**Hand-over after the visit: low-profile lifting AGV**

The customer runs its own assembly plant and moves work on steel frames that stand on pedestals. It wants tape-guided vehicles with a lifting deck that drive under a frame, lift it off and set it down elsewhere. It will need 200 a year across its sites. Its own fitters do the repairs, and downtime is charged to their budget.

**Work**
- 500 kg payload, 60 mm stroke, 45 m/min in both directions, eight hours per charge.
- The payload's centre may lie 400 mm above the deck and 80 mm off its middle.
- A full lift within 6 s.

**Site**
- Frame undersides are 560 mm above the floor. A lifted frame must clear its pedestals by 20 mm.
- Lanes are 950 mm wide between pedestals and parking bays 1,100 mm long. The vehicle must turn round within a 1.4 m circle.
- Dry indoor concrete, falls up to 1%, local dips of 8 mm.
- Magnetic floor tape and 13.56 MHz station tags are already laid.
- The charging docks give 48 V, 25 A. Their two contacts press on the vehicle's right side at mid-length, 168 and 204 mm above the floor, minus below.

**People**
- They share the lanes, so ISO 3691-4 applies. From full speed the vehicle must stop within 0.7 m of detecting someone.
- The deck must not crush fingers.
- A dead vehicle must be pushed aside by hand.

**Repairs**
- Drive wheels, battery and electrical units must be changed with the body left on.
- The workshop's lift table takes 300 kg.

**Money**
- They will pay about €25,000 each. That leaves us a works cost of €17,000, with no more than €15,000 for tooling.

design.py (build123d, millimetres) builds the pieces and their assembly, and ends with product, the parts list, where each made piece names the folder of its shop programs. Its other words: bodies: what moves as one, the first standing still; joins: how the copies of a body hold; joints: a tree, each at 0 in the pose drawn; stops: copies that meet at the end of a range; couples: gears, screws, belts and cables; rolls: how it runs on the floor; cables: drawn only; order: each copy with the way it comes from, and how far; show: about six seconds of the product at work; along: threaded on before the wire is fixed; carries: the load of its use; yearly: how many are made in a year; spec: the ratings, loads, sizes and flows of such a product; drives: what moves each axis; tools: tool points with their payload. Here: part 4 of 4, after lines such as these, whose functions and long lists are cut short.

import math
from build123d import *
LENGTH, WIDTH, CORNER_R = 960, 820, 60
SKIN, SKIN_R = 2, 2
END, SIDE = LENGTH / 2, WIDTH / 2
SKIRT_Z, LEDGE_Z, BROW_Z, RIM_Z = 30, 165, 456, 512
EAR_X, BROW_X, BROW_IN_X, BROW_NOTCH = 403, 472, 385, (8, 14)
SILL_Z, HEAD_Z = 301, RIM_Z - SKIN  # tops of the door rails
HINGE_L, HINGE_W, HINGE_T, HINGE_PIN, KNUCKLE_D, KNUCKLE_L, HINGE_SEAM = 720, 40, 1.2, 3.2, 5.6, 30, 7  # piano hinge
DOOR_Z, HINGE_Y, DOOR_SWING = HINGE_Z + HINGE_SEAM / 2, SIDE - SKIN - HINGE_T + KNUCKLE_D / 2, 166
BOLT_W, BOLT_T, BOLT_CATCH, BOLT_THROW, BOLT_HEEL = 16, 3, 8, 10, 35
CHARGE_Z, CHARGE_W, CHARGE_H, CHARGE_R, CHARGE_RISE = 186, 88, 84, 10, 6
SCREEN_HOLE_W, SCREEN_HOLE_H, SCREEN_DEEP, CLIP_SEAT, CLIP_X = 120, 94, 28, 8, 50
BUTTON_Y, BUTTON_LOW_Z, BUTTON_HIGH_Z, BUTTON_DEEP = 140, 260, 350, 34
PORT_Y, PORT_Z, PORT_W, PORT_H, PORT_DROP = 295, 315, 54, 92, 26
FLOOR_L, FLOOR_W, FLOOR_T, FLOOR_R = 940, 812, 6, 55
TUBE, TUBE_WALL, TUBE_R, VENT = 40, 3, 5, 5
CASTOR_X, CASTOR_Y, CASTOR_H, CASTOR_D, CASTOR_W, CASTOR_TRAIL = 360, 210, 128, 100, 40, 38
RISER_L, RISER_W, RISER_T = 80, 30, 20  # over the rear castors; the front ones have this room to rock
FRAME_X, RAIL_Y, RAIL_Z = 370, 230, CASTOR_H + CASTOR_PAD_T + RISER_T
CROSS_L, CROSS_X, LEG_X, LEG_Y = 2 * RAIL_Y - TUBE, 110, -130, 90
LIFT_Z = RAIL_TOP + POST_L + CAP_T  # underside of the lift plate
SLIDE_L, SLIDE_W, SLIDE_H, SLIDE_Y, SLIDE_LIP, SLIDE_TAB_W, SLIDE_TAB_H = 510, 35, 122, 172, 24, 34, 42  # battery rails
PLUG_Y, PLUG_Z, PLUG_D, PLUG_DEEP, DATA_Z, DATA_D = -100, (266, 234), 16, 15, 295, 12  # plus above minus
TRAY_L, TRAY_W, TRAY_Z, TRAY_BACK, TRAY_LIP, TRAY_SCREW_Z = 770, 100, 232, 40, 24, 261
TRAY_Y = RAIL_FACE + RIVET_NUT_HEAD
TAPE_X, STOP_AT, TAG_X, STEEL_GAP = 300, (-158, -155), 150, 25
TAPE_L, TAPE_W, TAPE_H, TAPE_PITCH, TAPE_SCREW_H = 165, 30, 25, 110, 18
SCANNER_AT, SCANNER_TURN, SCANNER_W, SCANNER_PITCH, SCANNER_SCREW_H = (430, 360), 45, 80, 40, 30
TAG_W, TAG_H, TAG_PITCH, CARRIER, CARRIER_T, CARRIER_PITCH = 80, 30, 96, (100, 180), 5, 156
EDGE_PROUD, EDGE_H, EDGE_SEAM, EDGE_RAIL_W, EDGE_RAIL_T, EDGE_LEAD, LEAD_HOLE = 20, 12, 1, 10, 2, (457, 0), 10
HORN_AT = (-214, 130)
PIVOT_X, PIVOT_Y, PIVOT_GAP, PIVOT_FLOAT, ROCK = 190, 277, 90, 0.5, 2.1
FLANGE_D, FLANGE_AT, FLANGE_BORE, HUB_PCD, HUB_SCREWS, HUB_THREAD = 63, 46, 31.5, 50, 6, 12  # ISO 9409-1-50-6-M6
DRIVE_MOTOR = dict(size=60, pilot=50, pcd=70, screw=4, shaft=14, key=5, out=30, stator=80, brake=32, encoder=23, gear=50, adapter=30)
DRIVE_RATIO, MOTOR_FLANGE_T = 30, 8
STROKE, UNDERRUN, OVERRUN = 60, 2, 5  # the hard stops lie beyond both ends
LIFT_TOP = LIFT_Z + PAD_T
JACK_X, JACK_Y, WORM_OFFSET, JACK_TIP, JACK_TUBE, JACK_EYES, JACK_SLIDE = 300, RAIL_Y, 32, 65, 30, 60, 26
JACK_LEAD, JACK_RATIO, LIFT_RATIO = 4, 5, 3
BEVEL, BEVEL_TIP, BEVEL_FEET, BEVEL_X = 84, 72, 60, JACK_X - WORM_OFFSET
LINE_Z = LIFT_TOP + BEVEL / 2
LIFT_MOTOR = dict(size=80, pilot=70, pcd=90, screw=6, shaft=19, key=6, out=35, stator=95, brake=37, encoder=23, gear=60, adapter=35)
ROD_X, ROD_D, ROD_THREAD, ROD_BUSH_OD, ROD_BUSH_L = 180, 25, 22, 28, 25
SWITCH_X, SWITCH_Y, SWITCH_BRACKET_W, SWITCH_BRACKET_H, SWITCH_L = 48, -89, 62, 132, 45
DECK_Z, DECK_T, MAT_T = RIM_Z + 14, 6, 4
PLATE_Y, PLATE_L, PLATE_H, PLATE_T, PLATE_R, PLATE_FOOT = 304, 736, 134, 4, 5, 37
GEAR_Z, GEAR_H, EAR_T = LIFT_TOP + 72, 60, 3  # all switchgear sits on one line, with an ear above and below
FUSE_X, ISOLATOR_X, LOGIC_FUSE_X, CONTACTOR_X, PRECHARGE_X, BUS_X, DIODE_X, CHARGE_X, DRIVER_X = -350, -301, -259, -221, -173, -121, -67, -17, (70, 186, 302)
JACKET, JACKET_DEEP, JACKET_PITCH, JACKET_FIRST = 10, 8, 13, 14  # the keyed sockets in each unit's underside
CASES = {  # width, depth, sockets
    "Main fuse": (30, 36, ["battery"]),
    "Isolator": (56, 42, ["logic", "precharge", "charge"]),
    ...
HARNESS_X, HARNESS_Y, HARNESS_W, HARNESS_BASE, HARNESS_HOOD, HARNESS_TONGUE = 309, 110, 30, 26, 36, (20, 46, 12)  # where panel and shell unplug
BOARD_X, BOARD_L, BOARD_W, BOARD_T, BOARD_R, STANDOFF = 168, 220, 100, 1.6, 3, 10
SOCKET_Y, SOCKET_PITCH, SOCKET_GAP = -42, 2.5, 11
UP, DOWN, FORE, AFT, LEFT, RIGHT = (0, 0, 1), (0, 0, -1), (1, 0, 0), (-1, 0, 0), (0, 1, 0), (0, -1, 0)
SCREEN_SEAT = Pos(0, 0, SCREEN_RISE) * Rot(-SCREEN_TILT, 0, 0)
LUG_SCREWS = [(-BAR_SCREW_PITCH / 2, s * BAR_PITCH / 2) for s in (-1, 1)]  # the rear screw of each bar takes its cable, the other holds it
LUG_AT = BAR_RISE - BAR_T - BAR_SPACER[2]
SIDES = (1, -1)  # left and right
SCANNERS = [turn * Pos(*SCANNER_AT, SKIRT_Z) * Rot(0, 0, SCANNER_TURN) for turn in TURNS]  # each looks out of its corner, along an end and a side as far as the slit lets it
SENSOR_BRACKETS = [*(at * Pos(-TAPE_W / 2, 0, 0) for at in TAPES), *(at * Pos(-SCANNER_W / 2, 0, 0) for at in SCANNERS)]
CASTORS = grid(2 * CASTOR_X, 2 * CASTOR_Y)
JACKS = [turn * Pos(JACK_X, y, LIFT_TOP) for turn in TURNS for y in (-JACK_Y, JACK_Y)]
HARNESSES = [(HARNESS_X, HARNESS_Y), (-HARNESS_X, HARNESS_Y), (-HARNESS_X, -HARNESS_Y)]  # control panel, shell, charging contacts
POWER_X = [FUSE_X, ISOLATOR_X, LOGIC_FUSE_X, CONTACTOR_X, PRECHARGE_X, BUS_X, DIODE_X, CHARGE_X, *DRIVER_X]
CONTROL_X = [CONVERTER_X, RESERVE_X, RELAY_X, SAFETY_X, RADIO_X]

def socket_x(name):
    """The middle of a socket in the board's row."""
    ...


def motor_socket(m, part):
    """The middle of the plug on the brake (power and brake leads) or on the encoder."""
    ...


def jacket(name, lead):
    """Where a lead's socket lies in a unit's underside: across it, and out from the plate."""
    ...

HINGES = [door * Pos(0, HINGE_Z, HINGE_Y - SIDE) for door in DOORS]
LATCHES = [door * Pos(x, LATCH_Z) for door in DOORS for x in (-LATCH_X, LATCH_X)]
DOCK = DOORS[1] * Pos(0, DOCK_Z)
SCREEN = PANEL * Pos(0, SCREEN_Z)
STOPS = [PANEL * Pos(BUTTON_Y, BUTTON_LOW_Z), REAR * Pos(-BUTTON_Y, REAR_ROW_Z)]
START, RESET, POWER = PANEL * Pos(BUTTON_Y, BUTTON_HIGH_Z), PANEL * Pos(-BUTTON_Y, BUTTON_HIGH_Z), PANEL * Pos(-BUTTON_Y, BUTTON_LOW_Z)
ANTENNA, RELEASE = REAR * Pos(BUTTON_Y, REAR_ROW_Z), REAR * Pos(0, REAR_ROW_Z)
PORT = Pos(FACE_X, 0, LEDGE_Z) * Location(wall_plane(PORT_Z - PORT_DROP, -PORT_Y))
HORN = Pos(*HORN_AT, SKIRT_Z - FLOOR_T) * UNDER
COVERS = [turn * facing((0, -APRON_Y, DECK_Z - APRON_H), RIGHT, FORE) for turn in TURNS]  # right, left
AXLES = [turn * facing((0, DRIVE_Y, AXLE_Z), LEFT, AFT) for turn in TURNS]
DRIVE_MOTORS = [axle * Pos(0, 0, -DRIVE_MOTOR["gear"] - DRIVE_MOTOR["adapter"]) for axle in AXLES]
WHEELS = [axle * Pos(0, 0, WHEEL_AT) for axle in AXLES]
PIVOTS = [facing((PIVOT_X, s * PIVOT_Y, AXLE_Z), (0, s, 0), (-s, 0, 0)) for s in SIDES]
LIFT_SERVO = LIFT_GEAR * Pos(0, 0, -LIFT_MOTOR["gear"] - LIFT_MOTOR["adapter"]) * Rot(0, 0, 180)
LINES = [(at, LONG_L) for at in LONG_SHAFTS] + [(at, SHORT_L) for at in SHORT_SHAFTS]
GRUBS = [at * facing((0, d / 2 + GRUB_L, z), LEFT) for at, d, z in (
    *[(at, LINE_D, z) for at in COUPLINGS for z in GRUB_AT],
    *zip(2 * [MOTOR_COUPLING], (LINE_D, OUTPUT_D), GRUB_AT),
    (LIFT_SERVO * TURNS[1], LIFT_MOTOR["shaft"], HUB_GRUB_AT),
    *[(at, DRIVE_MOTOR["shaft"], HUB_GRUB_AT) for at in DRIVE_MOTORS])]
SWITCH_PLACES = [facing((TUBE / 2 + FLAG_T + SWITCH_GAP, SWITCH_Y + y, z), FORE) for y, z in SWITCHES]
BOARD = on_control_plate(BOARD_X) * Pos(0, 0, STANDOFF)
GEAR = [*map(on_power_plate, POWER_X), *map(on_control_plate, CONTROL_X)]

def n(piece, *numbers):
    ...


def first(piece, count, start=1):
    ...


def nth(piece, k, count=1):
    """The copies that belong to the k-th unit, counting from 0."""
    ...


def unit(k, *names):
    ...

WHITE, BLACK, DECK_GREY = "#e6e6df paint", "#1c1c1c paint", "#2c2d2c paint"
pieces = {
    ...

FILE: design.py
    # Every screw in a tapped hole is fitted with medium-strength threadlocker; it is not among the joins
    **{name: {"bought": size} for size, names in {
        "ISO4762 M3x6": ["Board screw"],
        "ISO4762 M4x8": ["Gear screw"],
        "ISO4762 M4x10": ["Sensor screw", "Clip screw", "Socket screw"],
        "ISO4762 M4x16": ["Drive motor screw"],
        "ISO4762 M5x8": ["Floor screw"],
        "ISO4762 M5x10": ["Switch bracket screw"],
        "ISO4762 M5x12": ["Bar screw", "Carrier screw"],
        "ISO4762 M5x16": ["Tag screw"],
        "ISO4762 M6x12": ["Battery screw", "Plate screw"],
        "ISO4762 M6x16": ["Sleeve screw"],
        "ISO4762 M6x20": ["Lift motor screw", "Wheel screw"],
        "ISO4762 M6x25": ["Lift reducer screw", "Drive reducer screw"],
        "ISO4762 M8x12": ["Castor screw"],
        "ISO4762 M8x16": ["Keeper screw"],
        "ISO4762 M8x20": ["Gearbox screw", "Jack head screw"],
        "ISO4762 M8x25": ["Mount screw"],
        "ISO4762 M10x25": ["Rod screw"],
        "ISO4762 M12x20": ["Post screw"],
        "ISO7380 M4x8": ["Latch screw"],
        "ISO7380 M5x8": ["Panel screw", "Cover screw", "Edge screw"],
        "ISO7380 M5x16": ["Tray screw"],
        "ISO7380 M6x20": ["Shell screw", "Bumper screw"],
        "ISO4026 M5x8": ["Set screw"],
        "ISO10511 M4": ["Stud nut"],
        "ISO7040 M5": ["Tag nut"],
        "ISO7089 M4": ["Stud washer"],
        "ISO7089 M5": ["Bar washer", "Carrier washer"],
        "CLINCH M5": ["Panel nut", "Cover nut"],
        "CLINCH M6": ["Battery nut", "Shell nut"],
    }.items() for name in names},
    "Stud": {"bought": "STUD M4x20", "finish": WHITE},  # pressed in before the sheet is coated
    "Deck screw": {"bought": "ISO10642 M6x12", "finish": "blackened steel"},
}

# Bodies, joints and couples

SIDE_NAMES, END_NAMES = ["left", "right"], ["front", "rear"]
CASTOR_NAMES = ["rear right", "rear left", "front right", "front left"]
FRONT_CASTORS = (3, 2)  # those on the left and the right rocker
bodies, joints, couples, stops, joins = {"frame": []}, [], [], [], []


def joint(name, kind, on, copies, at, axis, **more):
    bodies[name] = copies
    joints.append({"name": name, "type": kind, "on": on, "moves": name, "at": list(at), "axis": list(axis), **more})


def geared(follows, drive, ratio, *between):
    couples.append({"follows": follows, "drive": drive, "ratio": ratio, "between": list(between), "unit": True})


def join(kind, piece, *others):
    joins.extend([piece, other, kind] for other in others)

for k, (side, s, castor) in enumerate(zip(SIDE_NAMES, SIDES, FRONT_CASTORS)):
    rocker = f"{side} suspension"
    joint(rocker, "hinge", "frame", unit(k, "Drive plate", "Pivot boss", "Drive reducer", "Drive motor", "Drive brake", "Drive encoder")
          + unit(castor, "Castor pad", "Castor plate") + nth("Castor screw", castor, 4) + nth("Buffer", k + 2) + nth("Pivot bush", k, 2)
          + nth("Drive motor screw", k, 4) + nth("Drive reducer screw", k, 4), PIVOTS[k].position, LEFT, range=[-ROCK, ROCK])
    joint(f"{side} wheel", "hinge", rocker, unit(k, "Wheel hub", "Tread", "Drive reducer output") + nth("Wheel screw", k, HUB_SCREWS), WHEELS[k].position, LEFT)
    joint(f"{side} rotor", "hinge", rocker, unit(k, "Drive rotor", "Drive reducer input") + nth("Set screw", 27 + k), DRIVE_MOTORS[k].position, LEFT)
    geared(f"{side} rotor", f"{side} wheel", DRIVE_RATIO, *unit(k, "Drive reducer input", "Drive reducer output"))
    stops += [{"joint": rocker, "at": -ROCK, "between": nth("Buffer", k + 2) + nth("Rail", k)},
              {"joint": rocker, "at": ROCK, "between": unit(k, "Drive plate", "Buffer")}]
    join("weld", f"Drive plate-{k + 1}", *nth("Pivot boss", k), *nth("Castor pad", castor))
    join("press", f"Pivot boss-{k + 1}", *nth("Pivot bush", k, 2))
    join("glue", *unit(k, "Wheel hub", "Tread"))
for k in range(4):
    join("press", *unit(k, "Guide sleeve", "Guide bush"))
    join("rests", *unit(k, "Stop tube", "Guide sleeve"))

for k, (name, (x, y)) in enumerate(zip(CASTOR_NAMES, CASTORS)):
    carrier = f"{SIDE_NAMES[FRONT_CASTORS.index(k)]} suspension" if k in FRONT_CASTORS else "frame"
    joint(f"{name} swivel", "hinge", carrier, nth("Castor fork", k), (x, y, CASTOR_H), UP)
    joint(f"{name} castor", "hinge", f"{name} swivel", nth("Castor wheel", k), (x - CASTOR_TRAIL, y, CASTOR_D / 2), LEFT)

joint("lift", "slide", "frame", ["Deck plate-1", "Mat-1", "Switch flag-1", *n("Cross tube", 5, 6, 7), *first("Deck beam", 2), *first("Apron", 2), *first("Apron cover", 2)]
      + [copy for piece in ("Deck pad", "Corner pad", "Jack spindle", "Guide rod", "Stop washer", "Lifting lug", "Lifting plug") for copy in first(piece, 4)]
      + [copy for piece in ("Rod screw", "Jack head screw", "Deck screw", "Deck lug", "Mat plug", "Cover nut", "Cover screw") for copy in first(piece, 8)], (0, 0, DECK_Z), UP, range=[-UNDERRUN, STROKE + OVERRUN])
stops += [{"joint": "lift", "at": -UNDERRUN, "between": ["Deck pad-4", "Stop tube-1"]},
          {"joint": "lift", "at": STROKE + OVERRUN, "between": ["Stop washer-1", "Guide sleeve-1"]}]
# The motor drives one branching train to the four nuts; here the first nut follows the deck, and the whole train follows that nut
BEVEL_UNITS = [unit(k, "Bevel box", "Bevel shaft", "Bevel branch") for k in (0, 1)] + [unit(0, "Rear bevel box", "Rear bevel shaft", "Rear bevel branch")]
for k, jack in enumerate(JACKS):
    joint(f"jack nut {k + 1}", "hinge", "frame", nth("Jack wheel", k), (jack * Pos(0, 0, BEVEL / 2)).position, UP)
for k, (end, s) in enumerate(zip(END_NAMES, SIDES)):
    joint(f"{end} cross shaft", "hinge", "frame", [BEVEL_UNITS[k + 1][1]] + nth("Jack worm", k, 2) + nth("Short shaft", k, 2) + nth("Coupling", k + 1, 4) + nth("Key", k + 1, 4)
          + nth("Set screw", k + 1, 8), (s * BEVEL_X, 0, LINE_Z), (0, s, 0))
joint("line shaft", "hinge", "frame", ["Bevel shaft-1", "Bevel branch-2", "Rear bevel branch-1", *first("Long shaft", 2), *first("Coupling", 4), *first("Key", 4), *first("Set screw", 8)],
      (0, 0, LINE_Z), FORE)
joint("lift input", "hinge", "frame", ["Bevel branch-1", "Motor coupling-1", "Lift reducer output-1", *n("Set screw", 25, 26)], (0, BEVEL_TIP, LINE_Z), LEFT)
joint("lift rotor", "hinge", "frame", ["Lift rotor-1", "Lift reducer input-1", "Set screw-27"], LIFT_SERVO.position, LEFT)
geared("jack nut 1", "lift", -360 / JACK_LEAD, "Jack wheel-1", "Jack spindle-1")
geared("front cross shaft", "jack nut 1", JACK_RATIO, "Jack worm-1", "Jack wheel-1")
geared("line shaft", "front cross shaft", -1, "Bevel branch-2", "Bevel shaft-2")
geared("rear cross shaft", "line shaft", -1, "Rear bevel shaft-1", "Rear bevel branch-1")
for k in (1, 2, 3):
    geared(f"jack nut {k + 1}", f"{END_NAMES[k // 2]} cross shaft", 1 / JACK_RATIO, *unit(k, "Jack wheel", "Jack worm"))
geared("lift input", "line shaft", 1, "Bevel branch-1", "Bevel shaft-1")
geared("lift rotor", "lift input", LIFT_RATIO, "Lift reducer input-1", "Lift reducer output-1")

# A door folds down, and its hinge's friction holds it against its 2.3 N m of weight.
# Each latch holds its bolt out by its own spring, and its paddle draws it; the paddle's swing is left out
for k, (side, s, wall) in enumerate(zip(SIDE_NAMES, SIDES, ("Left wall-1", "Right wall-1"))):
    door, bolts = f"{side} door", {j: f"{side} bolt {j % 2 + 1}" for j in (2 * k, 2 * k + 1)}
    joint(door, "hinge", "frame", unit(k, "Door", "Door hinge leaf") + nth("Latch screw", k, 4) + [copy for j in bolts for copy in unit(j, "Latch pan", "Latch paddle", "Latch clamp")],
          HINGES[k].position, (-s, 0, 0), range=[0, DOOR_SWING], after={bolt: -BOLT_THROW for bolt in bolts.values()}, holds_by=unit(k, "Door hinge leaf", "Wall hinge leaf"))
    stops += [{"joint": door, "at": 0, "between": [f"Door-{k + 1}", f"Door rail-{2 * k + 2}"]}, {"joint": door, "at": DOOR_SWING, "between": [f"Door-{k + 1}", wall]}]
    for j, bolt in bolts.items():
        joint(bolt, "slide", door, nth("Latch bolt", j), LATCHES[j].position, UP, range=[-BOLT_THROW, 0], holds_by=unit(j, "Latch bolt", "Latch clamp"))
        stops += [{"joint": bolt, "at": at, "between": unit(j, "Latch bolt", "Latch clamp")} for at in (-BOLT_THROW, 0)]
    join("weld", *unit(k, "Door", "Door hinge leaf"))
    join("weld", wall, *nth("Wall hinge leaf", k))

join("glue", "Screen-1", "Screen glass-1")
join("press", "Service port-1", "Service port lid-1")
join("glue", "Service port-1", *first("Service port hinge", 2))
# Windows and pinch strip are stuck on with acrylic tape
join("glue", "Right wall-1", "Slit window-1")
join("glue", "Left wall-1", "Slit window-2")
join("glue", "Pinch strip-1", *n("Door rail", 2, 4), *n("Brow plate", 3, 4))
# Each plug also latches in its socket
join("press", "Battery-1", *first("Battery plug", 2), "Battery data plug-1")
for name in ("Panel", "Shell", "Charge"):
    join("press", f"{name} socket-1", f"{name} plug-1")
join("press", "Floor plate-1", *first("Cable bush", 2))
join("press", "Mat-1", *first("Mat plug", 8), *first("Lifting plug", 4))
for k, post in enumerate((5, 6, 7, 8, 4, 3, 2, 1)):
    join("crimp", f"Post-{post}", f"Tray nut-{k + 1}")

# Chassis, rockers and deck frame: MIG fillets. Shell: TIG, dressed flush. Hinges: spot welds.
join("weld", "Floor plate-1", *first("Leg", 6), *first("Pivot cheek", 4))
join("weld", "Cross tube-1", *n("Leg", 1, 2), "Sill runner-1")
join("weld", "Cross tube-4", *n("Leg", 3, 4))
for k in range(2):
    join("weld", f"Rail-{k + 1}", *first("Cross tube", 4), *nth("Post", 1 - k, 4), *nth("Leg", k + 4), *nth("Pivot cheek", 2 * k), *unit(k, "Outrigger", "Buffer lug", "Castor riser"))
    join("weld", f"Outrigger-{k + 1}", *nth("Pivot cheek", 2 * k + 1))
    join("weld", f"Castor riser-{k + 1}", *nth("Castor pad", 1 - k))
    join("weld", f"Battery rail-{k + 1}", *first("Cross tube", 3), "Battery bridge-1")
    join("press", *unit(k, "Battery rail", "Battery nut"))
    join("press", f"Apron-{k + 1}", *nth("Cover nut", k, 4))
    join("weld", f"Deck beam-{k + 1}", *n("Cross tube", 5, 6, 7), *n("Deck pad", *((2, 3), (1, 4))[k]), *n("Deck lug", *range(2 - k, 9, 2)), *n("Lifting lug", 2 - k, 4 - k))
for k in range(8):
    join("weld", *unit(k, "Post", "Post cap"))
join("weld", "Cross tube-6", "Switch flag-1")
join("weld", "Deck plate-1", *first("Apron", 2))
join("weld", "Apron-1", "Apron-2")
join("glue", "Deck plate-1", "Mat-1", *first("Corner pad", 4))
END_WALLS = ["Front wall-1", "Rear wall-1"]
for k, wall in enumerate(["Left wall-1", "Right wall-1"]):
    join("weld", wall, *first("Bumper", 2), *first("Nose band", 2), *first("Ledge", 2), *END_WALLS, *first("Brow", 2), *nth("Door rail", k, 2))
    join("press", wall, *nth("Shell nut", k, 4))
for k, wall in enumerate(END_WALLS):
    join("weld", f"Ledge-{k + 1}", f"Nose band-{k + 1}", wall)
    join("weld", f"Brow plate-{k + 1}", wall)
    join("weld", f"Brow-{k + 1}", *n("Brow plate", k + 1, k + 3))
    join("press", f"Bumper-{k + 1}", *nth("Shell nut", k + 2, 4))
    join("press", wall, *nth("Panel nut", k, 4))
join("press", "Right wall-1", *nth("Stud", 0, 4))
join("press", "Control panel-1", *nth("Stud", 1, 4))

# Order of assembly


def put(copies, way=None, travel=40, **more):
    copies = [copies] if isinstance(copies, str) else copies
    return {"put": copies, **({"from": list(way), "travel": travel} if way else {}), **more}


def group(name, way, travel, *steps, **more):
    return [{"group": name, "steps": list(steps)}, put("@" + name, way, travel, **more)]


def along(place, sign=1):
    """The way that a place's z axis points."""
    return [round(sign * v, 4) for v in place.z_axis.direction]


def set_screw(k):
    return put(nth("Set screw", k), along(GRUBS[k]), 35)


def fit_castor(k):
    """The fork is swivelled clear of each screw in turn."""
    return put(unit(k, "Castor plate", "Castor fork", "Castor wheel"), DOWN, 130), put(nth("Castor screw", k, 4), DOWN)


def fit_rocker(k):
    """Built on the bench, raised through the floor plate, shimmed and hung on its pin."""
    out, inward = along(AXLES[k]), along(AXLES[k], -1)
    return [
        *group(f"{SIDE_NAMES[k]} rocker", DOWN, 200,
            put(nth("Drive plate", k)),
            put(nth("Pivot boss", k), out, 60),
            put(nth("Castor pad", FRONT_CASTORS[k]), inward),
            put(nth("Pivot bush", 2 * k), out), put(nth("Pivot bush", 2 * k + 1), inward),
            put(nth("Buffer", k + 2), UP),
            *fit_castor(FRONT_CASTORS[k]),
            put(unit(k, "Drive reducer", "Drive reducer output", "Drive reducer input"), inward, 60),
            put(nth("Drive reducer screw", k, 4), out),
            put(unit(k, "Drive motor", "Drive rotor", "Drive brake", "Drive encoder"), inward),
            put(nth("Drive motor screw", k, 4), inward, 140),
            set_screw(27 + k),
            put(unit(k, "Wheel hub", "Tread"), out),
            put(nth("Wheel screw", k, HUB_SCREWS), out)),
        put(nth("Pivot shim", k, 2), DOWN, 80),
        put(nth("Pivot pin", k), out, 120),
        put(nth("Pin keeper", k), out),
        put(nth("Keeper screw", k, 2), out)]


def line(k):
    """One line shaft with its keys and couplings, pushed onto the gearbox before it."""
    out = along(LINES[k][0])
    return [put(f"Coupling-{2 * k + 1}", out),
            *group(f"line {k + 1}", out, 40, put((first("Long shaft", 2) + first("Short shaft", 4))[k]), put(nth("Key", k, 2), UP, 10)),
            put(f"Coupling-{2 * k + 2}", out)]


def sensor(k, bracket, body):
    at = SENSOR_BRACKETS[k]
    way = [round(v, 4) for v in at.x_axis.direction]
    back = [-v for v in way]
    return put(bracket), put(body, way), put(nth("Sensor screw", k, 2), back, 20)


def gearbox_screws(k):
    return put(nth("Gearbox screw", k, 4), DOWN)


# Each gearbox is stood on the lift plate, slid into its coupling and screwed down before the next.
lift_train = [
    put(BEVEL_UNITS[0], UP), gearbox_screws(5),
    *[step for k, feet in ((0, 6), (1, 4)) for step in (*line(k), put(BEVEL_UNITS[k + 1], along(LINES[k][0])), gearbox_screws(feet))],
    *[step for k in range(4) for step in (
        *line(k + 2),
        put(unit(k, "Jack housing", "Jack worm", "Jack wheel", "Jack spindle"), path=[[JACK_SLIDE * v for v in along(LINES[k + 2][0])], [0, 0, 100]]),
        gearbox_screws(k))],
    put("Motor coupling-1", LEFT),
    *group("lift gear motor", LEFT, 40,
        put("Motor mount-1"),
        put(unit(0, "Lift reducer", "Lift reducer output", "Lift reducer input"), LEFT, 60),
        put(first("Lift reducer screw", 4), RIGHT),
        put(unit(0, "Lift motor", "Lift rotor", "Lift brake", "Lift encoder"), LEFT, 50),
        put(first("Lift motor screw", 4), LEFT, 160),
        set_screw(26)),
    put(first("Mount screw", 2), DOWN),
    *[set_screw(k) for k in range(26)]]

# Weldments are machined and coated before anything is fitted to them but their clinch nuts and studs.
order = [
    *group("chassis", None, 0,
        put(first("Rail", 2)),
        put(first("Cross tube", 4), UP, 60),
        put("Outrigger-1", LEFT), put("Outrigger-2", RIGHT),
        put(first("Castor riser", 2) + first("Buffer lug", 2), DOWN),
        put(first("Castor pad", 2), DOWN),
        put(first("Leg", 6) + first("Pivot cheek", 4), DOWN),
        put(first("Post", 8), UP),
        put(first("Post cap", 8), UP),
        put(first("Battery rail", 2), UP, 150),
        put(["Sill runner-1", "Battery bridge-1"], UP),
        put("Floor plate-1", DOWN),
        put(first("Battery nut", 2), FORE, 10)),
    *fit_castor(0), *fit_castor(1),
    put(first("Buffer", 2), DOWN, 170),
    *fit_rocker(0), *fit_rocker(1),
    *group("tag unit", None, 0,
        put("Tag carrier-1"), put("Tag reader-1", UP), put(first("Tag screw", 2), UP),
        put(first("Carrier washer", 2), DOWN), put(first("Tag nut", 2), DOWN), path=[[0, 0, 15], [50, 0, 0], [0, 0, 300]]),
    put(n("Carrier washer", 3, 4), UP), put(first("Carrier screw", 2), UP),
    *[step for k, aside in ((2, [-60, 150, 0]), (1, [40, 0, 0]), (0, [-10, 0, 0]))
      for step in group(f"tape sensor {k + 1}", None, 0, *sensor(k, f"Tape bracket-{k + 1}", f"Tape sensor-{k + 1}"), path=[[0, 0, 40], aside, [0, 0, 300]])],
    *[step for k in range(2) for step in group(f"scanner {k + 1}", UP, 300, *sensor(k + 3, f"Scanner bracket-{k + 1}", f"Scanner-{k + 1}"))],
    put(first("Floor screw", 10), UP, 20),
    put("Horn-1", DOWN), put("Ring nut-8", UP), put(first("Cable bush", 2), UP),
    put(nth("Tray nut", 0, 4), LEFT), put(nth("Tray nut", 1, 4), RIGHT),
    put("Cable tray-1", LEFT, 150), put("Cable tray-2", RIGHT, 150),
    put(nth("Tray screw", 0, 4), LEFT, 120), put(nth("Tray screw", 1, 4), RIGHT, 120),
    *group("lift", UP, 120,
        put("Lift plate-1"),
        *lift_train,
        *[step for k in range(4) for step in group(f"guide {k + 1}", UP, 100, put(nth("Guide sleeve", k)), put(nth("Guide bush", k), UP))],
        put(first("Sleeve screw", 16), UP, 80),
        put(first("Guide rod", 4), UP, 160),
        put(first("Stop tube", 4), UP, 80),
        put(first("Stop washer", 4), DOWN),
        put(first("Rod screw", 4), DOWN),
        put("Switch bracket-1", UP, 140),
        put(first("Switch bracket screw", 2), UP, 140),
        put(first("Lift switch", 3), FORE, 50),
        put(nth("Lift switch nut", 0, 3), FORE), put(nth("Lift switch nut", 1, 3), AFT, 30),
        put(["Panel socket-1", "Shell socket-1", "Charge socket-1"], UP, 100),
        put(first("Socket screw", 6), UP, 100)),
    put(first("Post screw", 4) + first("Eye bolt", 4), UP),
    *group("power gear", RIGHT, 80,
        put("Power plate-1"),
        put(unit(0, "Main fuse", "Isolator", "Logic fuse", "Contactor", "Precharge unit", "Distribution block", "Charge diode", "Charge contactor") + first("Servo drive", 3), RIGHT),
        put(first("Gear screw", 2 * len(POWER_X)), RIGHT, 70)),
    *group("control gear", LEFT, 110,
        put("Control plate-1"),
        put(unit(0, "Converter", "Release battery", "Brake relay", "Safety controller", "Radio"), LEFT),
        put(first("Gear screw", 2 * len(CONTROL_X), 2 * len(POWER_X) + 1), LEFT, 70),
        put(first("Standoff", 6), LEFT),
        put("Controller board-1", LEFT),
        put(first("Board screw", 6), LEFT)),
    put(first("Plate screw", 8), UP, 150),
    *group("deck frame", UP, 130,
        put(first("Deck beam", 2)),
        put(n("Cross tube", 5, 6, 7), UP, 60),
        put(first("Deck pad", 4), DOWN),
        put(first("Deck lug", 8) + first("Lifting lug", 4), UP),
        put("Switch flag-1", FORE)),
    put(first("Jack head screw", 8) + nth("Rod screw", 1, 4), UP, 70),
    *group("shell", UP, 520,
        *group("shell weldment", None, 0,
            put(["Left wall-1", "Right wall-1"]),
            put(["Bumper-1", "Nose band-1"], FORE, 60), put(["Bumper-2", "Nose band-2"], AFT, 60),
            put(first("Shell nut", 16), UP, 480),
            put("Ledge-1", FORE, 110), put("Ledge-2", AFT, 110),
            *group("front wall", FORE, 110, put("Front wall-1"), put(nth("Panel nut", 0, 4), AFT, 50)),
            *group("rear wall", AFT, 110, put("Rear wall-1"), put(nth("Panel nut", 1, 4), FORE, 50)),
            put(n("Brow plate", 1, 2), UP, 60),
            put("Brow-1", FORE, 80), put("Brow-2", AFT, 80),
            put(n("Door rail", 1, 2), RIGHT), put(n("Door rail", 3, 4), LEFT),
            put(n("Brow plate", 3, 4), UP),
            *[step for k, s in enumerate(SIDES) for step in group(f"hinged {SIDE_NAMES[k]} door", None, 0,
                put(nth("Door", k)), put(unit(k, "Door hinge leaf", "Wall hinge leaf"), DOWN), path=[[0, 0, HINGE_W], [0, 60 * s, 0]])],
            put(nth("Stud", 0, 4), RIGHT)),
        *[put(nth("Slit window", k), path=[[-30 * x, -30 * y, 0], [0, 0, -20], [-60 * x, -60 * y, 0], [0, 0, -120]]) for k, (x, y) in enumerate(((1, -1), (-1, 1)))],
        put("Pinch strip-1", UP),
        *[step for k, door in enumerate(LATCHES) for step in (
            put(unit(k, "Latch pan", "Latch paddle"), along(door)),
            put(unit(k, "Latch clamp", "Latch bolt"), along(door, -1)),
            put(nth("Latch screw", k, 2), along(door, -1)))],
        *group("charging contacts", LEFT, 40,
            put("Charging block-1"),
            put(first("Contact bar", 2), RIGHT),
            put(first("Bar spacer", 2) + first("Bar washer", 2), LEFT),
            put(first("Cable lug", 2), LEFT),
            put(first("Bar screw", 4), LEFT)),
        put(nth("Stud washer", 0, 4), LEFT), put(nth("Stud nut", 0, 4), LEFT),
        put("Dock sensor-1", RIGHT), put("Dock sensor nut-1", LEFT),
        put(["Stop button-2", "Stop mushroom-2"], AFT), put(["Antenna-1", "Release switch-1"], AFT),
        put(n("Ring nut", 2, 5, 7), FORE),
        put(["Service port-1", "Service port lid-1", *first("Service port hinge", 2)], along(PORT)),
        put("Ring nut-6", along(PORT, -1))),
    put(first("Safety edge", 2), DOWN),
    put(first("Edge screw", 4), DOWN),
    put(first("Shell washer", 16), DOWN),
    put(first("Shell screw", 8) + first("Bumper screw", 8), DOWN),
    *group("controls", FORE, 60,
        put("Control panel-1"),
        put(nth("Stud", 1, 4), FORE),
        put("Screen bezel-1", AFT),
        put(nth("Stud washer", 1, 4), AFT), put(nth("Stud nut", 1, 4), AFT),
        put(["Screen-1", "Screen glass-1"], along(SCREEN * SCREEN_SEAT)),
        put(first("Screen clip", 2), along(SCREEN * SCREEN_SEAT, -1)),
        put(first("Clip screw", 2), along(SCREEN * SCREEN_SEAT, -1)),
        put(["Stop button-1", "Stop mushroom-1"], FORE), put(["Start button-1", "Start lens-1"], FORE),
        put(["Reset button-1", "Reset lens-1"], FORE), put(["Power button-1", "Power cap-1"], FORE),
        put([*n("Ring nut", 1, 3, 4), "Power button nut-1"], AFT)),
    put(nth("Panel screw", 0, 4), FORE),
    put(["Panel plug-1", "Shell plug-1", "Charge plug-1"], UP, 200),
    put("Battery-1", AFT, 560),
    put(first("Battery screw", 2) + first("Battery plug", 2) + ["Battery data plug-1"], AFT, 80),
    put("Battery hatch-1", AFT),
    put(nth("Panel screw", 1, 4), AFT),
    *group("deck", UP, 100,
        put("Deck plate-1"),
        *[step for k, at in enumerate(COVERS) for step in group(f"apron {k + 1}", DOWN, 90, put(nth("Apron", k)), put(nth("Cover nut", k, 4), along(at, -1), 10))],
        put(["Mat-1", *first("Corner pad", 4)], UP),
        *[step for k, at in enumerate(COVERS) for step in (put(nth("Apron cover", k), along(at)), put(nth("Cover screw", k, 4), along(at)))]),
    put(first("Deck screw", 8), UP),
    put(first("Mat plug", 8) + first("Lifting plug", 4), UP),
]

# Electrics
# 48 V rail: battery (40 Ah, 60 A) - plug - 60 A fuse - isolator - contactor - fuse block, all 10 mm2; then 30 A and 2 x 4 mm2 to each servo drive.
#   The precharge unit bridges the contactor through 33 ohm (1.6 A, 1 s) before it closes; the safety controller reads its mirror contact.
# Charging, 48 V 25 A: contact bars - lugs - charge plug - charge contactor - ideal diode and 40 A fuse - isolator; 10 mm2. The charger itself feeds
#   that contactor's coil, so a flat pack charges; off the dock, contactor and diode each keep the bars dead.
# 24 V rail: isolator's load side - 5 A fuse - converter (6 A) - safety controller, controller board and release battery. The latching power button
#   works the converter's remote on/off: with it out, the whole rail is dead, the contactor open and the brakes shut.
# Motors: drive 1 left wheel, drive 2 right wheel (11 A, 33 A peak), drive 3 lift (20 A, 40 A peak); each has a power cable and an encoder cable
#   to its drive. A second cable takes each encoder to the safety controller, which so knows speed and direction without board, bus or drive.
# Brakes, 24 V 0.4 A each: own leads from the brake relay, whose forced contacts the safety controller shuts only while its loop is whole and the board asks.
#   The wheel brakes slip at 1 N m, and their drives are set to brake no harder, so that a tall payload doesn't lift the rear castors.
#   The key switch on the rear wall, while it is held, feeds the two wheel brakes from the release battery and holds the drives off: a dead vehicle is pushed by hand.
# Emergency stop, two channels: both stop buttons, both safety edges, the pinch strip and the overtravel switch (NO and NC). The safety controller cuts
#   each drive's STO and the brake relay at once, and opens the contactor 1 s later. The orange button resets it.
#   The deck stops within 1.5 mm, of the 8 that the tripped strip still gives and the 3 from overtravel to hard stop. While the strip or that switch stays tripped,
#   the held orange button powers the drives for the deck's way back only; if the encoders show any other move, they are cut again.
# Scanners: the safety controller picks their fields over three two-channel inputs, from the wheels' measured speeds: ahead or astern, fast or slow, bend, spin, creep.
#   It grants the board's request for the docking field only at creep, 0.1 m/s, and cuts the drives above a field's speed. A warning field slows the vehicle to creep.
#   A protective field (1.2 m at full speed) stops it on a ramp of 0.8 m/s2 that the safety controller watches: STO and brakes follow at standstill, or 0.1 s after
#   a wheel lags the ramp. So with board or bus dead it stops in 0.75 m/s x 0.25 s + 0.28 m (sliding at 1 m/s2) = 0.47 m. It moves on 2 s after the field is clear.
# Safety edges: the slit's end hides a wedge along each flank from its scanner, 180 wide at the far corner, which can be reached only through a field. So the edges run
#   all round, and the wheels' speeds may differ by 0.2 m/s at most: a flank swings at 0.13 m/s and stops in 15 mm, an end at creep in 12, of the edges' 20.
# Board: CAN through the three drives to the battery's gauge and, the other way, through the floor sensors; the last unit of each run terminates it.
#   RS-485 to the screen, serial lines to the radio and service port; a TVS array at each of their sockets. Inputs: start button, down and up switches, dock sensor, and the safety controller's
#   reports of ready, warning, halt, pinch and overtravel. Low-side outputs: horn and start lamp. High-side outputs, 20 V into the safety controller's
#   sinking inputs: the brake and docking field requests; a broken or earthed lead asks for nothing.
# Whatever the shell carries unplugs at three keyed plugs on the lift plate. Cables are tied to the trays' slots, and each ends in a keyed plug in its socket;
#   ties and these small plugs are left out

RED, BLACK_LEAD, ORANGE, GREEN, GREY, YELLOW, VIOLET = (f"{colour} rubber" for colour in ("red", "black", "orange", "green", "grey", "yellow", "#6a3d9a"))
POWER_GEAR = ["Main fuse", "Isolator", "Logic fuse", "Contactor", "Precharge unit", "Distribution block", "Charge diode", "Charge contactor", "drive 1", "drive 2", "drive 3"]
CONTROL_GEAR = ["Converter", "Release battery", "Brake relay", "Safety controller", "Radio"]
GEAR_AT = dict(zip(POWER_GEAR + CONTROL_GEAR, GEAR))
BEND, RAMP, UNDER_PLATE, OVER_TRAY = 3.2, 45, LIFT_Z - 8, TRAY_Z + TRAY_BACK + 12
GAP_X, GAP_Y = FRAME_X + TUBE / 2 + 8, (SLIDE_Y + RAIL_Y - TUBE / 2) / 2  # cable ways: round the frame's ends, and up between battery rail and side rail
cables, lanes_taken = [], {1: 0, -1: 0}


def cable(d, finish, *corners, start="frame"):
    """Straight runs between the corners, with round bends."""
    points = [Vector(p) for p in corners]
    ways = [(b - a).normalized() for a, b in zip(points, points[1:])]
    through = [(points[0], ways[0])]
    for corner, a, b in zip(points[1:], ways, ways[1:]):
        cut = BEND * d * math.tan(math.radians(a.get_angle(b)) / 2)
        through += [(p, way) for p, way in ((corner - a * cut, a), (corner + b * cut, b)) if cut > 0.5 and (p - through[-1][0]).length > 2]
    through.append((points[-1], ways[-1]))
    cables.append({"d": d, "finish": finish, "through": [[start if k == 0 else "frame", [round(v, 2) for v in p], [round(v, 3) for v in way]] for k, (p, way) in enumerate(through)]})


def lane(side):
    """The next free (y, z) in the signal tray (1) or the power tray (-1)."""
    pitch = 7 if side > 0 else 10
    layer, column = divmod(lanes_taken[side], (TRAY_W - 20) // pitch + 1)
    lanes_taken[side] += 1
    return side * (TRAY_Y + TRAY_W - 10 - column * pitch), TRAY_Z + SKIN + 5 + layer * pitch


def terminal(name, lead):
    """From below the lift plate up into a unit's socket."""
    across, out = jacket(name if name in CASES else "Servo drive", lead)
    x, y, z = (GEAR_AT[name] * Pos(across, JACKET_DEEP - GEAR_H / 2, out)).position
    return [(x, y, UNDER_PLATE), (x, y, z)]


def socket(name):
    x, y, z = (BOARD * Pos(socket_x(name), SOCKET_Y, BOARD_T)).position
    return [(x, y + 26, UNDER_PLATE), (x, y + 26, z), (x, y, z)]


def via_tray(source, target):
    """From the source's last point into the tray under the target, along it, and up; a short way stays above the tray."""
    (x0, y0, z0), (x1, y1, z1) = source[-1], target[0]
    hanging = z0 == UNDER_PLATE
    if abs(x1 - x0) < (1 if hanging else 2) * RAMP + 15:
        return [*source, *([] if hanging else [(x0, y1, z0), (x1, y1, z0)]), *target[0 if hanging else 1:]]
    side = 1 if y1 > 0 else -1
    y, z = lane(side)
    entry = [(x0, y, z)] if hanging else [*([] if side * y0 > TRAY_Y else [(x0, y, z0)]), (x0 + math.copysign(RAMP, x1 - x0), y, z)]
    return [*source, *entry, (x1, y, z), *target]


def wire(d, finish, source, target):
    """Between two sockets over one tray."""
    cable(d, finish, *via_tray(source[::-1], target))


def cross_wire(d, finish, source, x, z, target):
    """From the signal tray to the power tray, ahead of the battery."""
    cable(d, finish, *via_tray(via_tray([(x, 0, z)], source)[:0:-1] + [(x, 0, z)], target))


def link(a, b):
    """Over the top, between the shrouded main terminals of two units."""
    y, z = -PLATE_Y - 22, GEAR_Z + GEAR_H / 2
    cable(7, RED, (a, y, z), (a, y, z + 26), (b, y, z + 26), (b, y, z))


def from_socket(k, aside, side, z=OVER_TRAY):
    """The chassis' side of a harness socket: at the front down through the lift plate's notch, at the rear round the end of the frame."""
    (x, y), high = HARNESSES[k], LIFT_TOP + HARNESS_BASE / 2
    start = (x + math.copysign(HARNESS_W / 2, x), y + aside, high)
    if x > 0:
        return [start, (start[0] + 18, y + aside, high), (start[0] + 18, y + aside, z)]
    return [start, (-GAP_X, y + aside, high), (-GAP_X, side * SLIDE_Y, high), (-GAP_X, side * (GAP_Y + 30), z + 20)]


def into_plug(k, aside, rise=0):
    """The shell's side: the last straight into a harness plug's hood."""
    (x, y), z = HARNESSES[k], LIFT_TOP + HARNESS_BASE + HARNESS_HOOD / 2 + rise
    return [(x + math.copysign(HARNESS_W / 2 + reach, x), y + aside, z) for reach in (24, 0)]


def behind(place, depth, run=20):
    """Straight out of the back of a panel fitting."""
    return [tuple((place * Pos(0, 0, -z)).position) for z in (depth, depth + run)]


# Battery and 48 V
OUTLET_Y = PLUG_Y - 20
cable(7, RED, *via_tray([(-GAP_X, OUTLET_Y, PLUG_Z[0])], terminal("Main fuse", "battery")))
cable(7, BLACK_LEAD, *via_tray([(-GAP_X, OUTLET_Y, PLUG_Z[1]), (-GAP_X, -SLIDE_Y, PLUG_Z[1]), (-GAP_X, -RAIL_Y, TRAY_Z + 20)], terminal("Distribution block", "battery")))
cable(5, VIOLET, *via_tray([(-GAP_X, OUTLET_Y, DATA_Z)], terminal("drive 3", "can out")))
for a, b in ((FUSE_X - 8, ISOLATOR_X - 10), (ISOLATOR_X + 10, CONTACTOR_X - 10), (CONTACTOR_X + 10, BUS_X), (DIODE_X, CHARGE_X)):
    link(a, b)
wire(3, RED, terminal("Isolator", "logic"), terminal("Logic fuse", "in"))
wire(3, RED, terminal("Isolator", "precharge"), terminal("Precharge unit", "in"))
wire(3, RED, terminal("Precharge unit", "out"), terminal("Distribution block", "precharge"))
for k in (1, 2, 3):
    wire(8, BLACK_LEAD, terminal("Distribution block", f"drive {k}"), terminal(f"drive {k}", "supply"))

# Charging: minus on the lower bar
for k, ((x, z), finish, goal) in enumerate(zip(LUG_SCREWS, (BLACK_LEAD, RED), (("Distribution block", "charge"), ("Charge contactor", "in")))):
    y, z, up_x, hood = -SIDE - LUG_AT + 4, CHARGE_Z + z, -FRAME_X - 6 - 9 * k, into_plug(2, 16 * k - 16)[-1]
    cable(7, finish, (x - 18, y, z), (-CROSS_X, y, z), (-ROD_X, y + 7, z), (up_x, y + 7, z), (up_x, y + 7, hood[2]), (up_x, *hood[1:]), hood)
    cable(7, finish, *via_tray(from_socket(2, 16 * k - 16, -1), terminal(*goal)))
wire(7, RED, terminal("Charge diode", "out"), terminal("Isolator", "charge"))
wire(3, BLACK_LEAD, terminal("Charge contactor", "coil"), terminal("Distribution block", "coil"))
x, y, z = into_plug(2, 16)[-1]
tail = behind(DOCK, 20, 18)
cable(4, GREY, *tail, (5 - GAP_X, *tail[1][1:]), (5 - GAP_X, tail[1][1], z), (5 - GAP_X, y, z), (x, y, z))
cable(4, GREY, *via_tray(from_socket(2, 16, 1), socket("dock")))

# Motors, encoders and brakes; the free span from each wheel motor takes up its rocker's travel
for k, side in enumerate(SIDE_NAMES):
    for d, finish, part, lead, x in ((8, ORANGE, "brake", "motor", (210, 236)[k]), (6, GREEN, "encoder", "encoder", (222, 268)[k])):
        _, y, z = (DRIVE_MOTORS[k] * Pos(motor_socket(DRIVE_MOTOR, part))).position
        cable(d, finish, *via_tray([(12, y, z), (x, y, z), (x, y, OVER_TRAY)], terminal(f"drive {k + 1}", lead)), start=f"{side} suspension")
    for d, part, name, x in ((4, "brake", "Brake relay", (-54, -84)[k]), (5, "encoder", "Safety controller", (-64, -74)[k])):
        _, y, z = (DRIVE_MOTORS[k] * Pos(motor_socket(DRIVE_MOTOR, part))).position
        cable(d, YELLOW, *via_tray([(-12, y, z), (x, y, z), (x, GAP_Y, z), (x, GAP_Y, OVER_TRAY)], terminal(name, f"{part} {k + 1}")), start=f"{side} suspension")
for d, finish, part, lead, x in ((8, ORANGE, "brake", "motor", 208), (6, GREEN, "encoder", "encoder", 246)):
    _, y, z = (LIFT_SERVO * Pos(motor_socket(LIFT_MOTOR, part))).position
    cable(d, finish, *via_tray([(12, y, z), (45, y, z), (140, y, OVER_TRAY + 10), (x, y, OVER_TRAY + 10)], terminal("drive 3", lead)))
for d, part, name in ((4, "brake", "Brake relay"), (5, "encoder", "Safety controller")):
    (_, y, z), goal = (LIFT_SERVO * Pos(motor_socket(LIFT_MOTOR, part))).position, terminal(name, f"{part} 3")[1]
    cable(d, YELLOW, (-12, y, z), (*goal[:2], z), goal)

# 24 V, stop circuit and CAN
cross_wire(3, RED, terminal("Converter", "plus"), 206, OVER_TRAY + 20, terminal("Logic fuse", "out"))
cross_wire(3, BLACK_LEAD, terminal("Converter", "minus"), 212, OVER_TRAY + 20, terminal("Distribution block", "converter"))
cross_wire(4, YELLOW, terminal("Safety controller", "contactor"), 218, OVER_TRAY + 20, terminal("Contactor", "coil"))
cross_wire(4, YELLOW, terminal("Safety controller", "precharge"), 224, OVER_TRAY + 20, terminal("Precharge unit", "coil"))
for k, x in enumerate((232, 240, 256), 1):
    cross_wire(5, YELLOW, terminal("Safety controller", f"drive {k}"), x, OVER_TRAY + 20, terminal(f"drive {k}", "safety"))
cross_wire(5, VIOLET, socket("drives"), 278, OVER_TRAY + 20, terminal("drive 1", "can in"))
for k in (1, 2):
    wire(5, VIOLET, terminal(f"drive {k}", "can out"), terminal(f"drive {k + 1}", "can in"))
wire(5, BLACK_LEAD, terminal("Converter", "safety"), terminal("Safety controller", "supply"))
wire(5, BLACK_LEAD, terminal("Converter", "board"), socket("supply"))
wire(4, BLACK_LEAD, terminal("Converter", "reserve"), terminal("Release battery", "charge"))
wire(4, BLACK_LEAD, terminal("Release battery", "out"), terminal("Brake relay", "reserve"))
wire(5, YELLOW, terminal("Brake relay", "safety"), terminal("Safety controller", "relay"))
wire(5, GREY, terminal("Safety controller", "board"), socket("safety"))
wire(5, GREY, terminal("Radio", "board"), socket("radio"))

# Control panel and service port
for place, finish, aside, rise in ((STOPS[0], YELLOW, 20, -8), (START, GREY, 20, 8), (RESET, YELLOW, 0, 8), (POWER, GREY, 0, -8)):
    cable(4, finish, *behind(place, BUTTON_DEEP), *into_plug(0, aside, rise))
cable(5, GREY, *behind(SCREEN * SCREEN_SEAT * Pos(0, -20), SCREEN_DEEP, 24), *into_plug(0, -20, -8))
cable(4, GREY, *behind(PORT, 16, 14), (GAP_X + 2, -GAP_Y, PORT_Z - PORT_DROP), *into_plug(0, -20, 8))
for k, (d, finish, goal) in enumerate(((5, YELLOW, terminal("Safety controller", "panel")), (5, GREY, socket("panel")), (4, GREY, terminal("Converter", "remote")))):
    cable(d, finish, *via_tray(from_socket(0, 16 - 16 * k, 1, OVER_TRAY + 16 - 8 * k), goal))

# Rear wall, and the pinch strip, whose lead drops through a notch in the rear brow plates
for place, depth, finish, aside in ((STOPS[1], BUTTON_DEEP, YELLOW, 8), (RELEASE, BUTTON_DEEP, YELLOW, -6), (ANTENNA, 16, BLACK_LEAD, -20)):
    cable(4, finish, *behind(place, depth), *into_plug(1, aside))
x, y, hood = -BROW_IN_X - BROW_NOTCH[0] / 2, SIDE - SKIN - BROW_NOTCH[1] / 2, into_plug(1, 22)[-1]
cable(4, YELLOW, (x, y, HEAD_Z), (x, y, hood[2]), (x, *hood[1:]), hood)
for aside, finish, goal in ((16, YELLOW, ("Safety controller", "shell")), (0, YELLOW, ("Brake relay", "key")), (-16, BLACK_LEAD, ("Radio", "antenna"))):
    cable(4, finish, *via_tray(from_socket(1, aside, 1), terminal(*goal)))

# Scanners, safety edges, horn, floor sensors and lift switches
outlets = [[(at * Pos(-SCANNER_W / 2 - run, 6 - SCANNER_W / 2, 22)).position for run in (0, 22)] for at in SCANNERS]  # beside the bracket, behind the field of view
(x, y, _), over_pads = outlets[0][1], RAIL_Z - RISER_T / 2
cable(6, YELLOW, *via_tray([*outlets[0], (x, y, OVER_TRAY), (FRAME_X - 10, y, OVER_TRAY)], terminal("Safety controller", "scanner 1")))
cable(6, YELLOW, *via_tray([*outlets[1], (-x, -y, over_pads), (-x, RAIL_Y, over_pads), (-x, RAIL_Y, OVER_TRAY)], terminal("Safety controller", "scanner 2")))
for k, s in enumerate(SIDES, 1):
    (x, y), z, up_x = EDGE_LEAD, SKIRT_Z + 42, s * 262
    cable(4, YELLOW, *via_tray([(s * x, y, SKIRT_Z - FLOOR_T), (s * x, y, z), (up_x, y, z), (up_x, GAP_Y, z), (up_x, GAP_Y, OVER_TRAY)], terminal("Safety controller", f"edge {k}")))
RUN_Z, TAPE_TOP, TAG_TOP = SKIRT_Z + 65, SKIRT_Z + TAPE_H, SKIRT_Z + CARRIER_T + TAG_H
cable(4, GREY, *via_tray([behind(HORN, BUTTON_DEEP)[0], (*HORN_AT, RUN_Z), (HORN_AT[0], GAP_Y, RUN_Z), (HORN_AT[0], GAP_Y, OVER_TRAY)], socket("floor")))
cable(5, VIOLET, *via_tray([(TAPE_X, 66, TAPE_TOP), (TAPE_X, 66, RUN_Z), (276, 66, RAIL_Z), (276, 66, OVER_TRAY)], socket("floor")))
cable(5, VIOLET, (TAPE_X, -20, TAPE_TOP), (TAPE_X, -20, RUN_Z), (TAG_X + 20, -20, RUN_Z), (TAG_X + 20, -20, TAG_TOP))
x, y = STOP_AT

cable(5, VIOLET, (TAG_X - 20, 0, TAG_TOP), (TAG_X - 20, 0, RUN_Z), (x + 60, 0, RUN_Z), (x + 60, y, RUN_Z), (x + 60, y, TAPE_TOP))
cable(5, VIOLET, (x - 60, y, TAPE_TOP), (x - 60, y, RUN_Z), (-TAPE_X, -40, RUN_Z), (-TAPE_X, -40, TAPE_TOP))
for k, (place, finish, goal) in enumerate(zip(SWITCH_PLACES, (GREY, GREY, YELLOW), (socket("lift"), socket("lift"), terminal("Safety controller", "overtravel")))):
    x, y, z = (place * Pos(0, 0, SWITCH_L)).position
    cable(4, finish, *via_tray([(x, y, z), (100 + 12 * k, y, z), (100 + 12 * k, y, OVER_TRAY + 10), (252 + 7 * k, y, OVER_TRAY + 10)], goal))

product = {
    "name": "Low-profile lifting AGV, 500 kg",
    "yearly": 200,
    "pieces": pieces,
    "bodies": bodies,
    "joins": joins,
    "joints": joints,
    "stops": stops,
    "couples": couples,
    "rolls": {"along": list(FORE), "wheels": [[f"{side} wheel", f"Tread-{k + 1}"] for k, side in enumerate(SIDE_NAMES)]
              + [[f"{name} castor", f"Castor wheel-{k + 1}"] for k, name in enumerate(CASTOR_NAMES)]},
    "drives": [
        # 1.27 N m x 30 x 0.9; 3000 rpm gives 50 m/min, and the controller allows 45
        *[{"joint": f"{side} wheel", "by": unit(k, "Drive motor", "Drive rotor"), "rated": 34, "peak": 100, "speed": 540, "brake": True} for k, side in enumerate(SIDE_NAMES)],
        # 2.39 N m x 15 on a 4 mm lead, at 0.18 overall efficiency
        {"joint": "lift", "by": ["Lift motor-1", "Lift rotor-1"], "rated": 10000, "peak": 20000, "speed": 13, "brake": True},
    ],
    "tools": [{"on": "Deck plate-1", "at": [0, 0, DECK_Z + DECK_T + MAT_T], "payload_kg": 500}],
    "carries": [{"on": ["Deck plate-1"], "newtons": 4900}],
    "cables": cables,
    "order": order,
    "show": [{"move": {"roll": 500}, "seconds": 1.5}, {"move": {"lift": STROKE}, "seconds": 2},
             {"move": {"roll": 0}, "seconds": 1.5}, {"move": {"lift": 0}, "seconds": 2}],
    "spec": {"size": [LENGTH + 2 * EDGE_PROUD, WIDTH + 2 * EDGE_PROUD, DECK_Z + DECK_T + MAT_T], "grams": 250000, "volts": 48, "run_hours": 8},  # the mass is an estimate
}
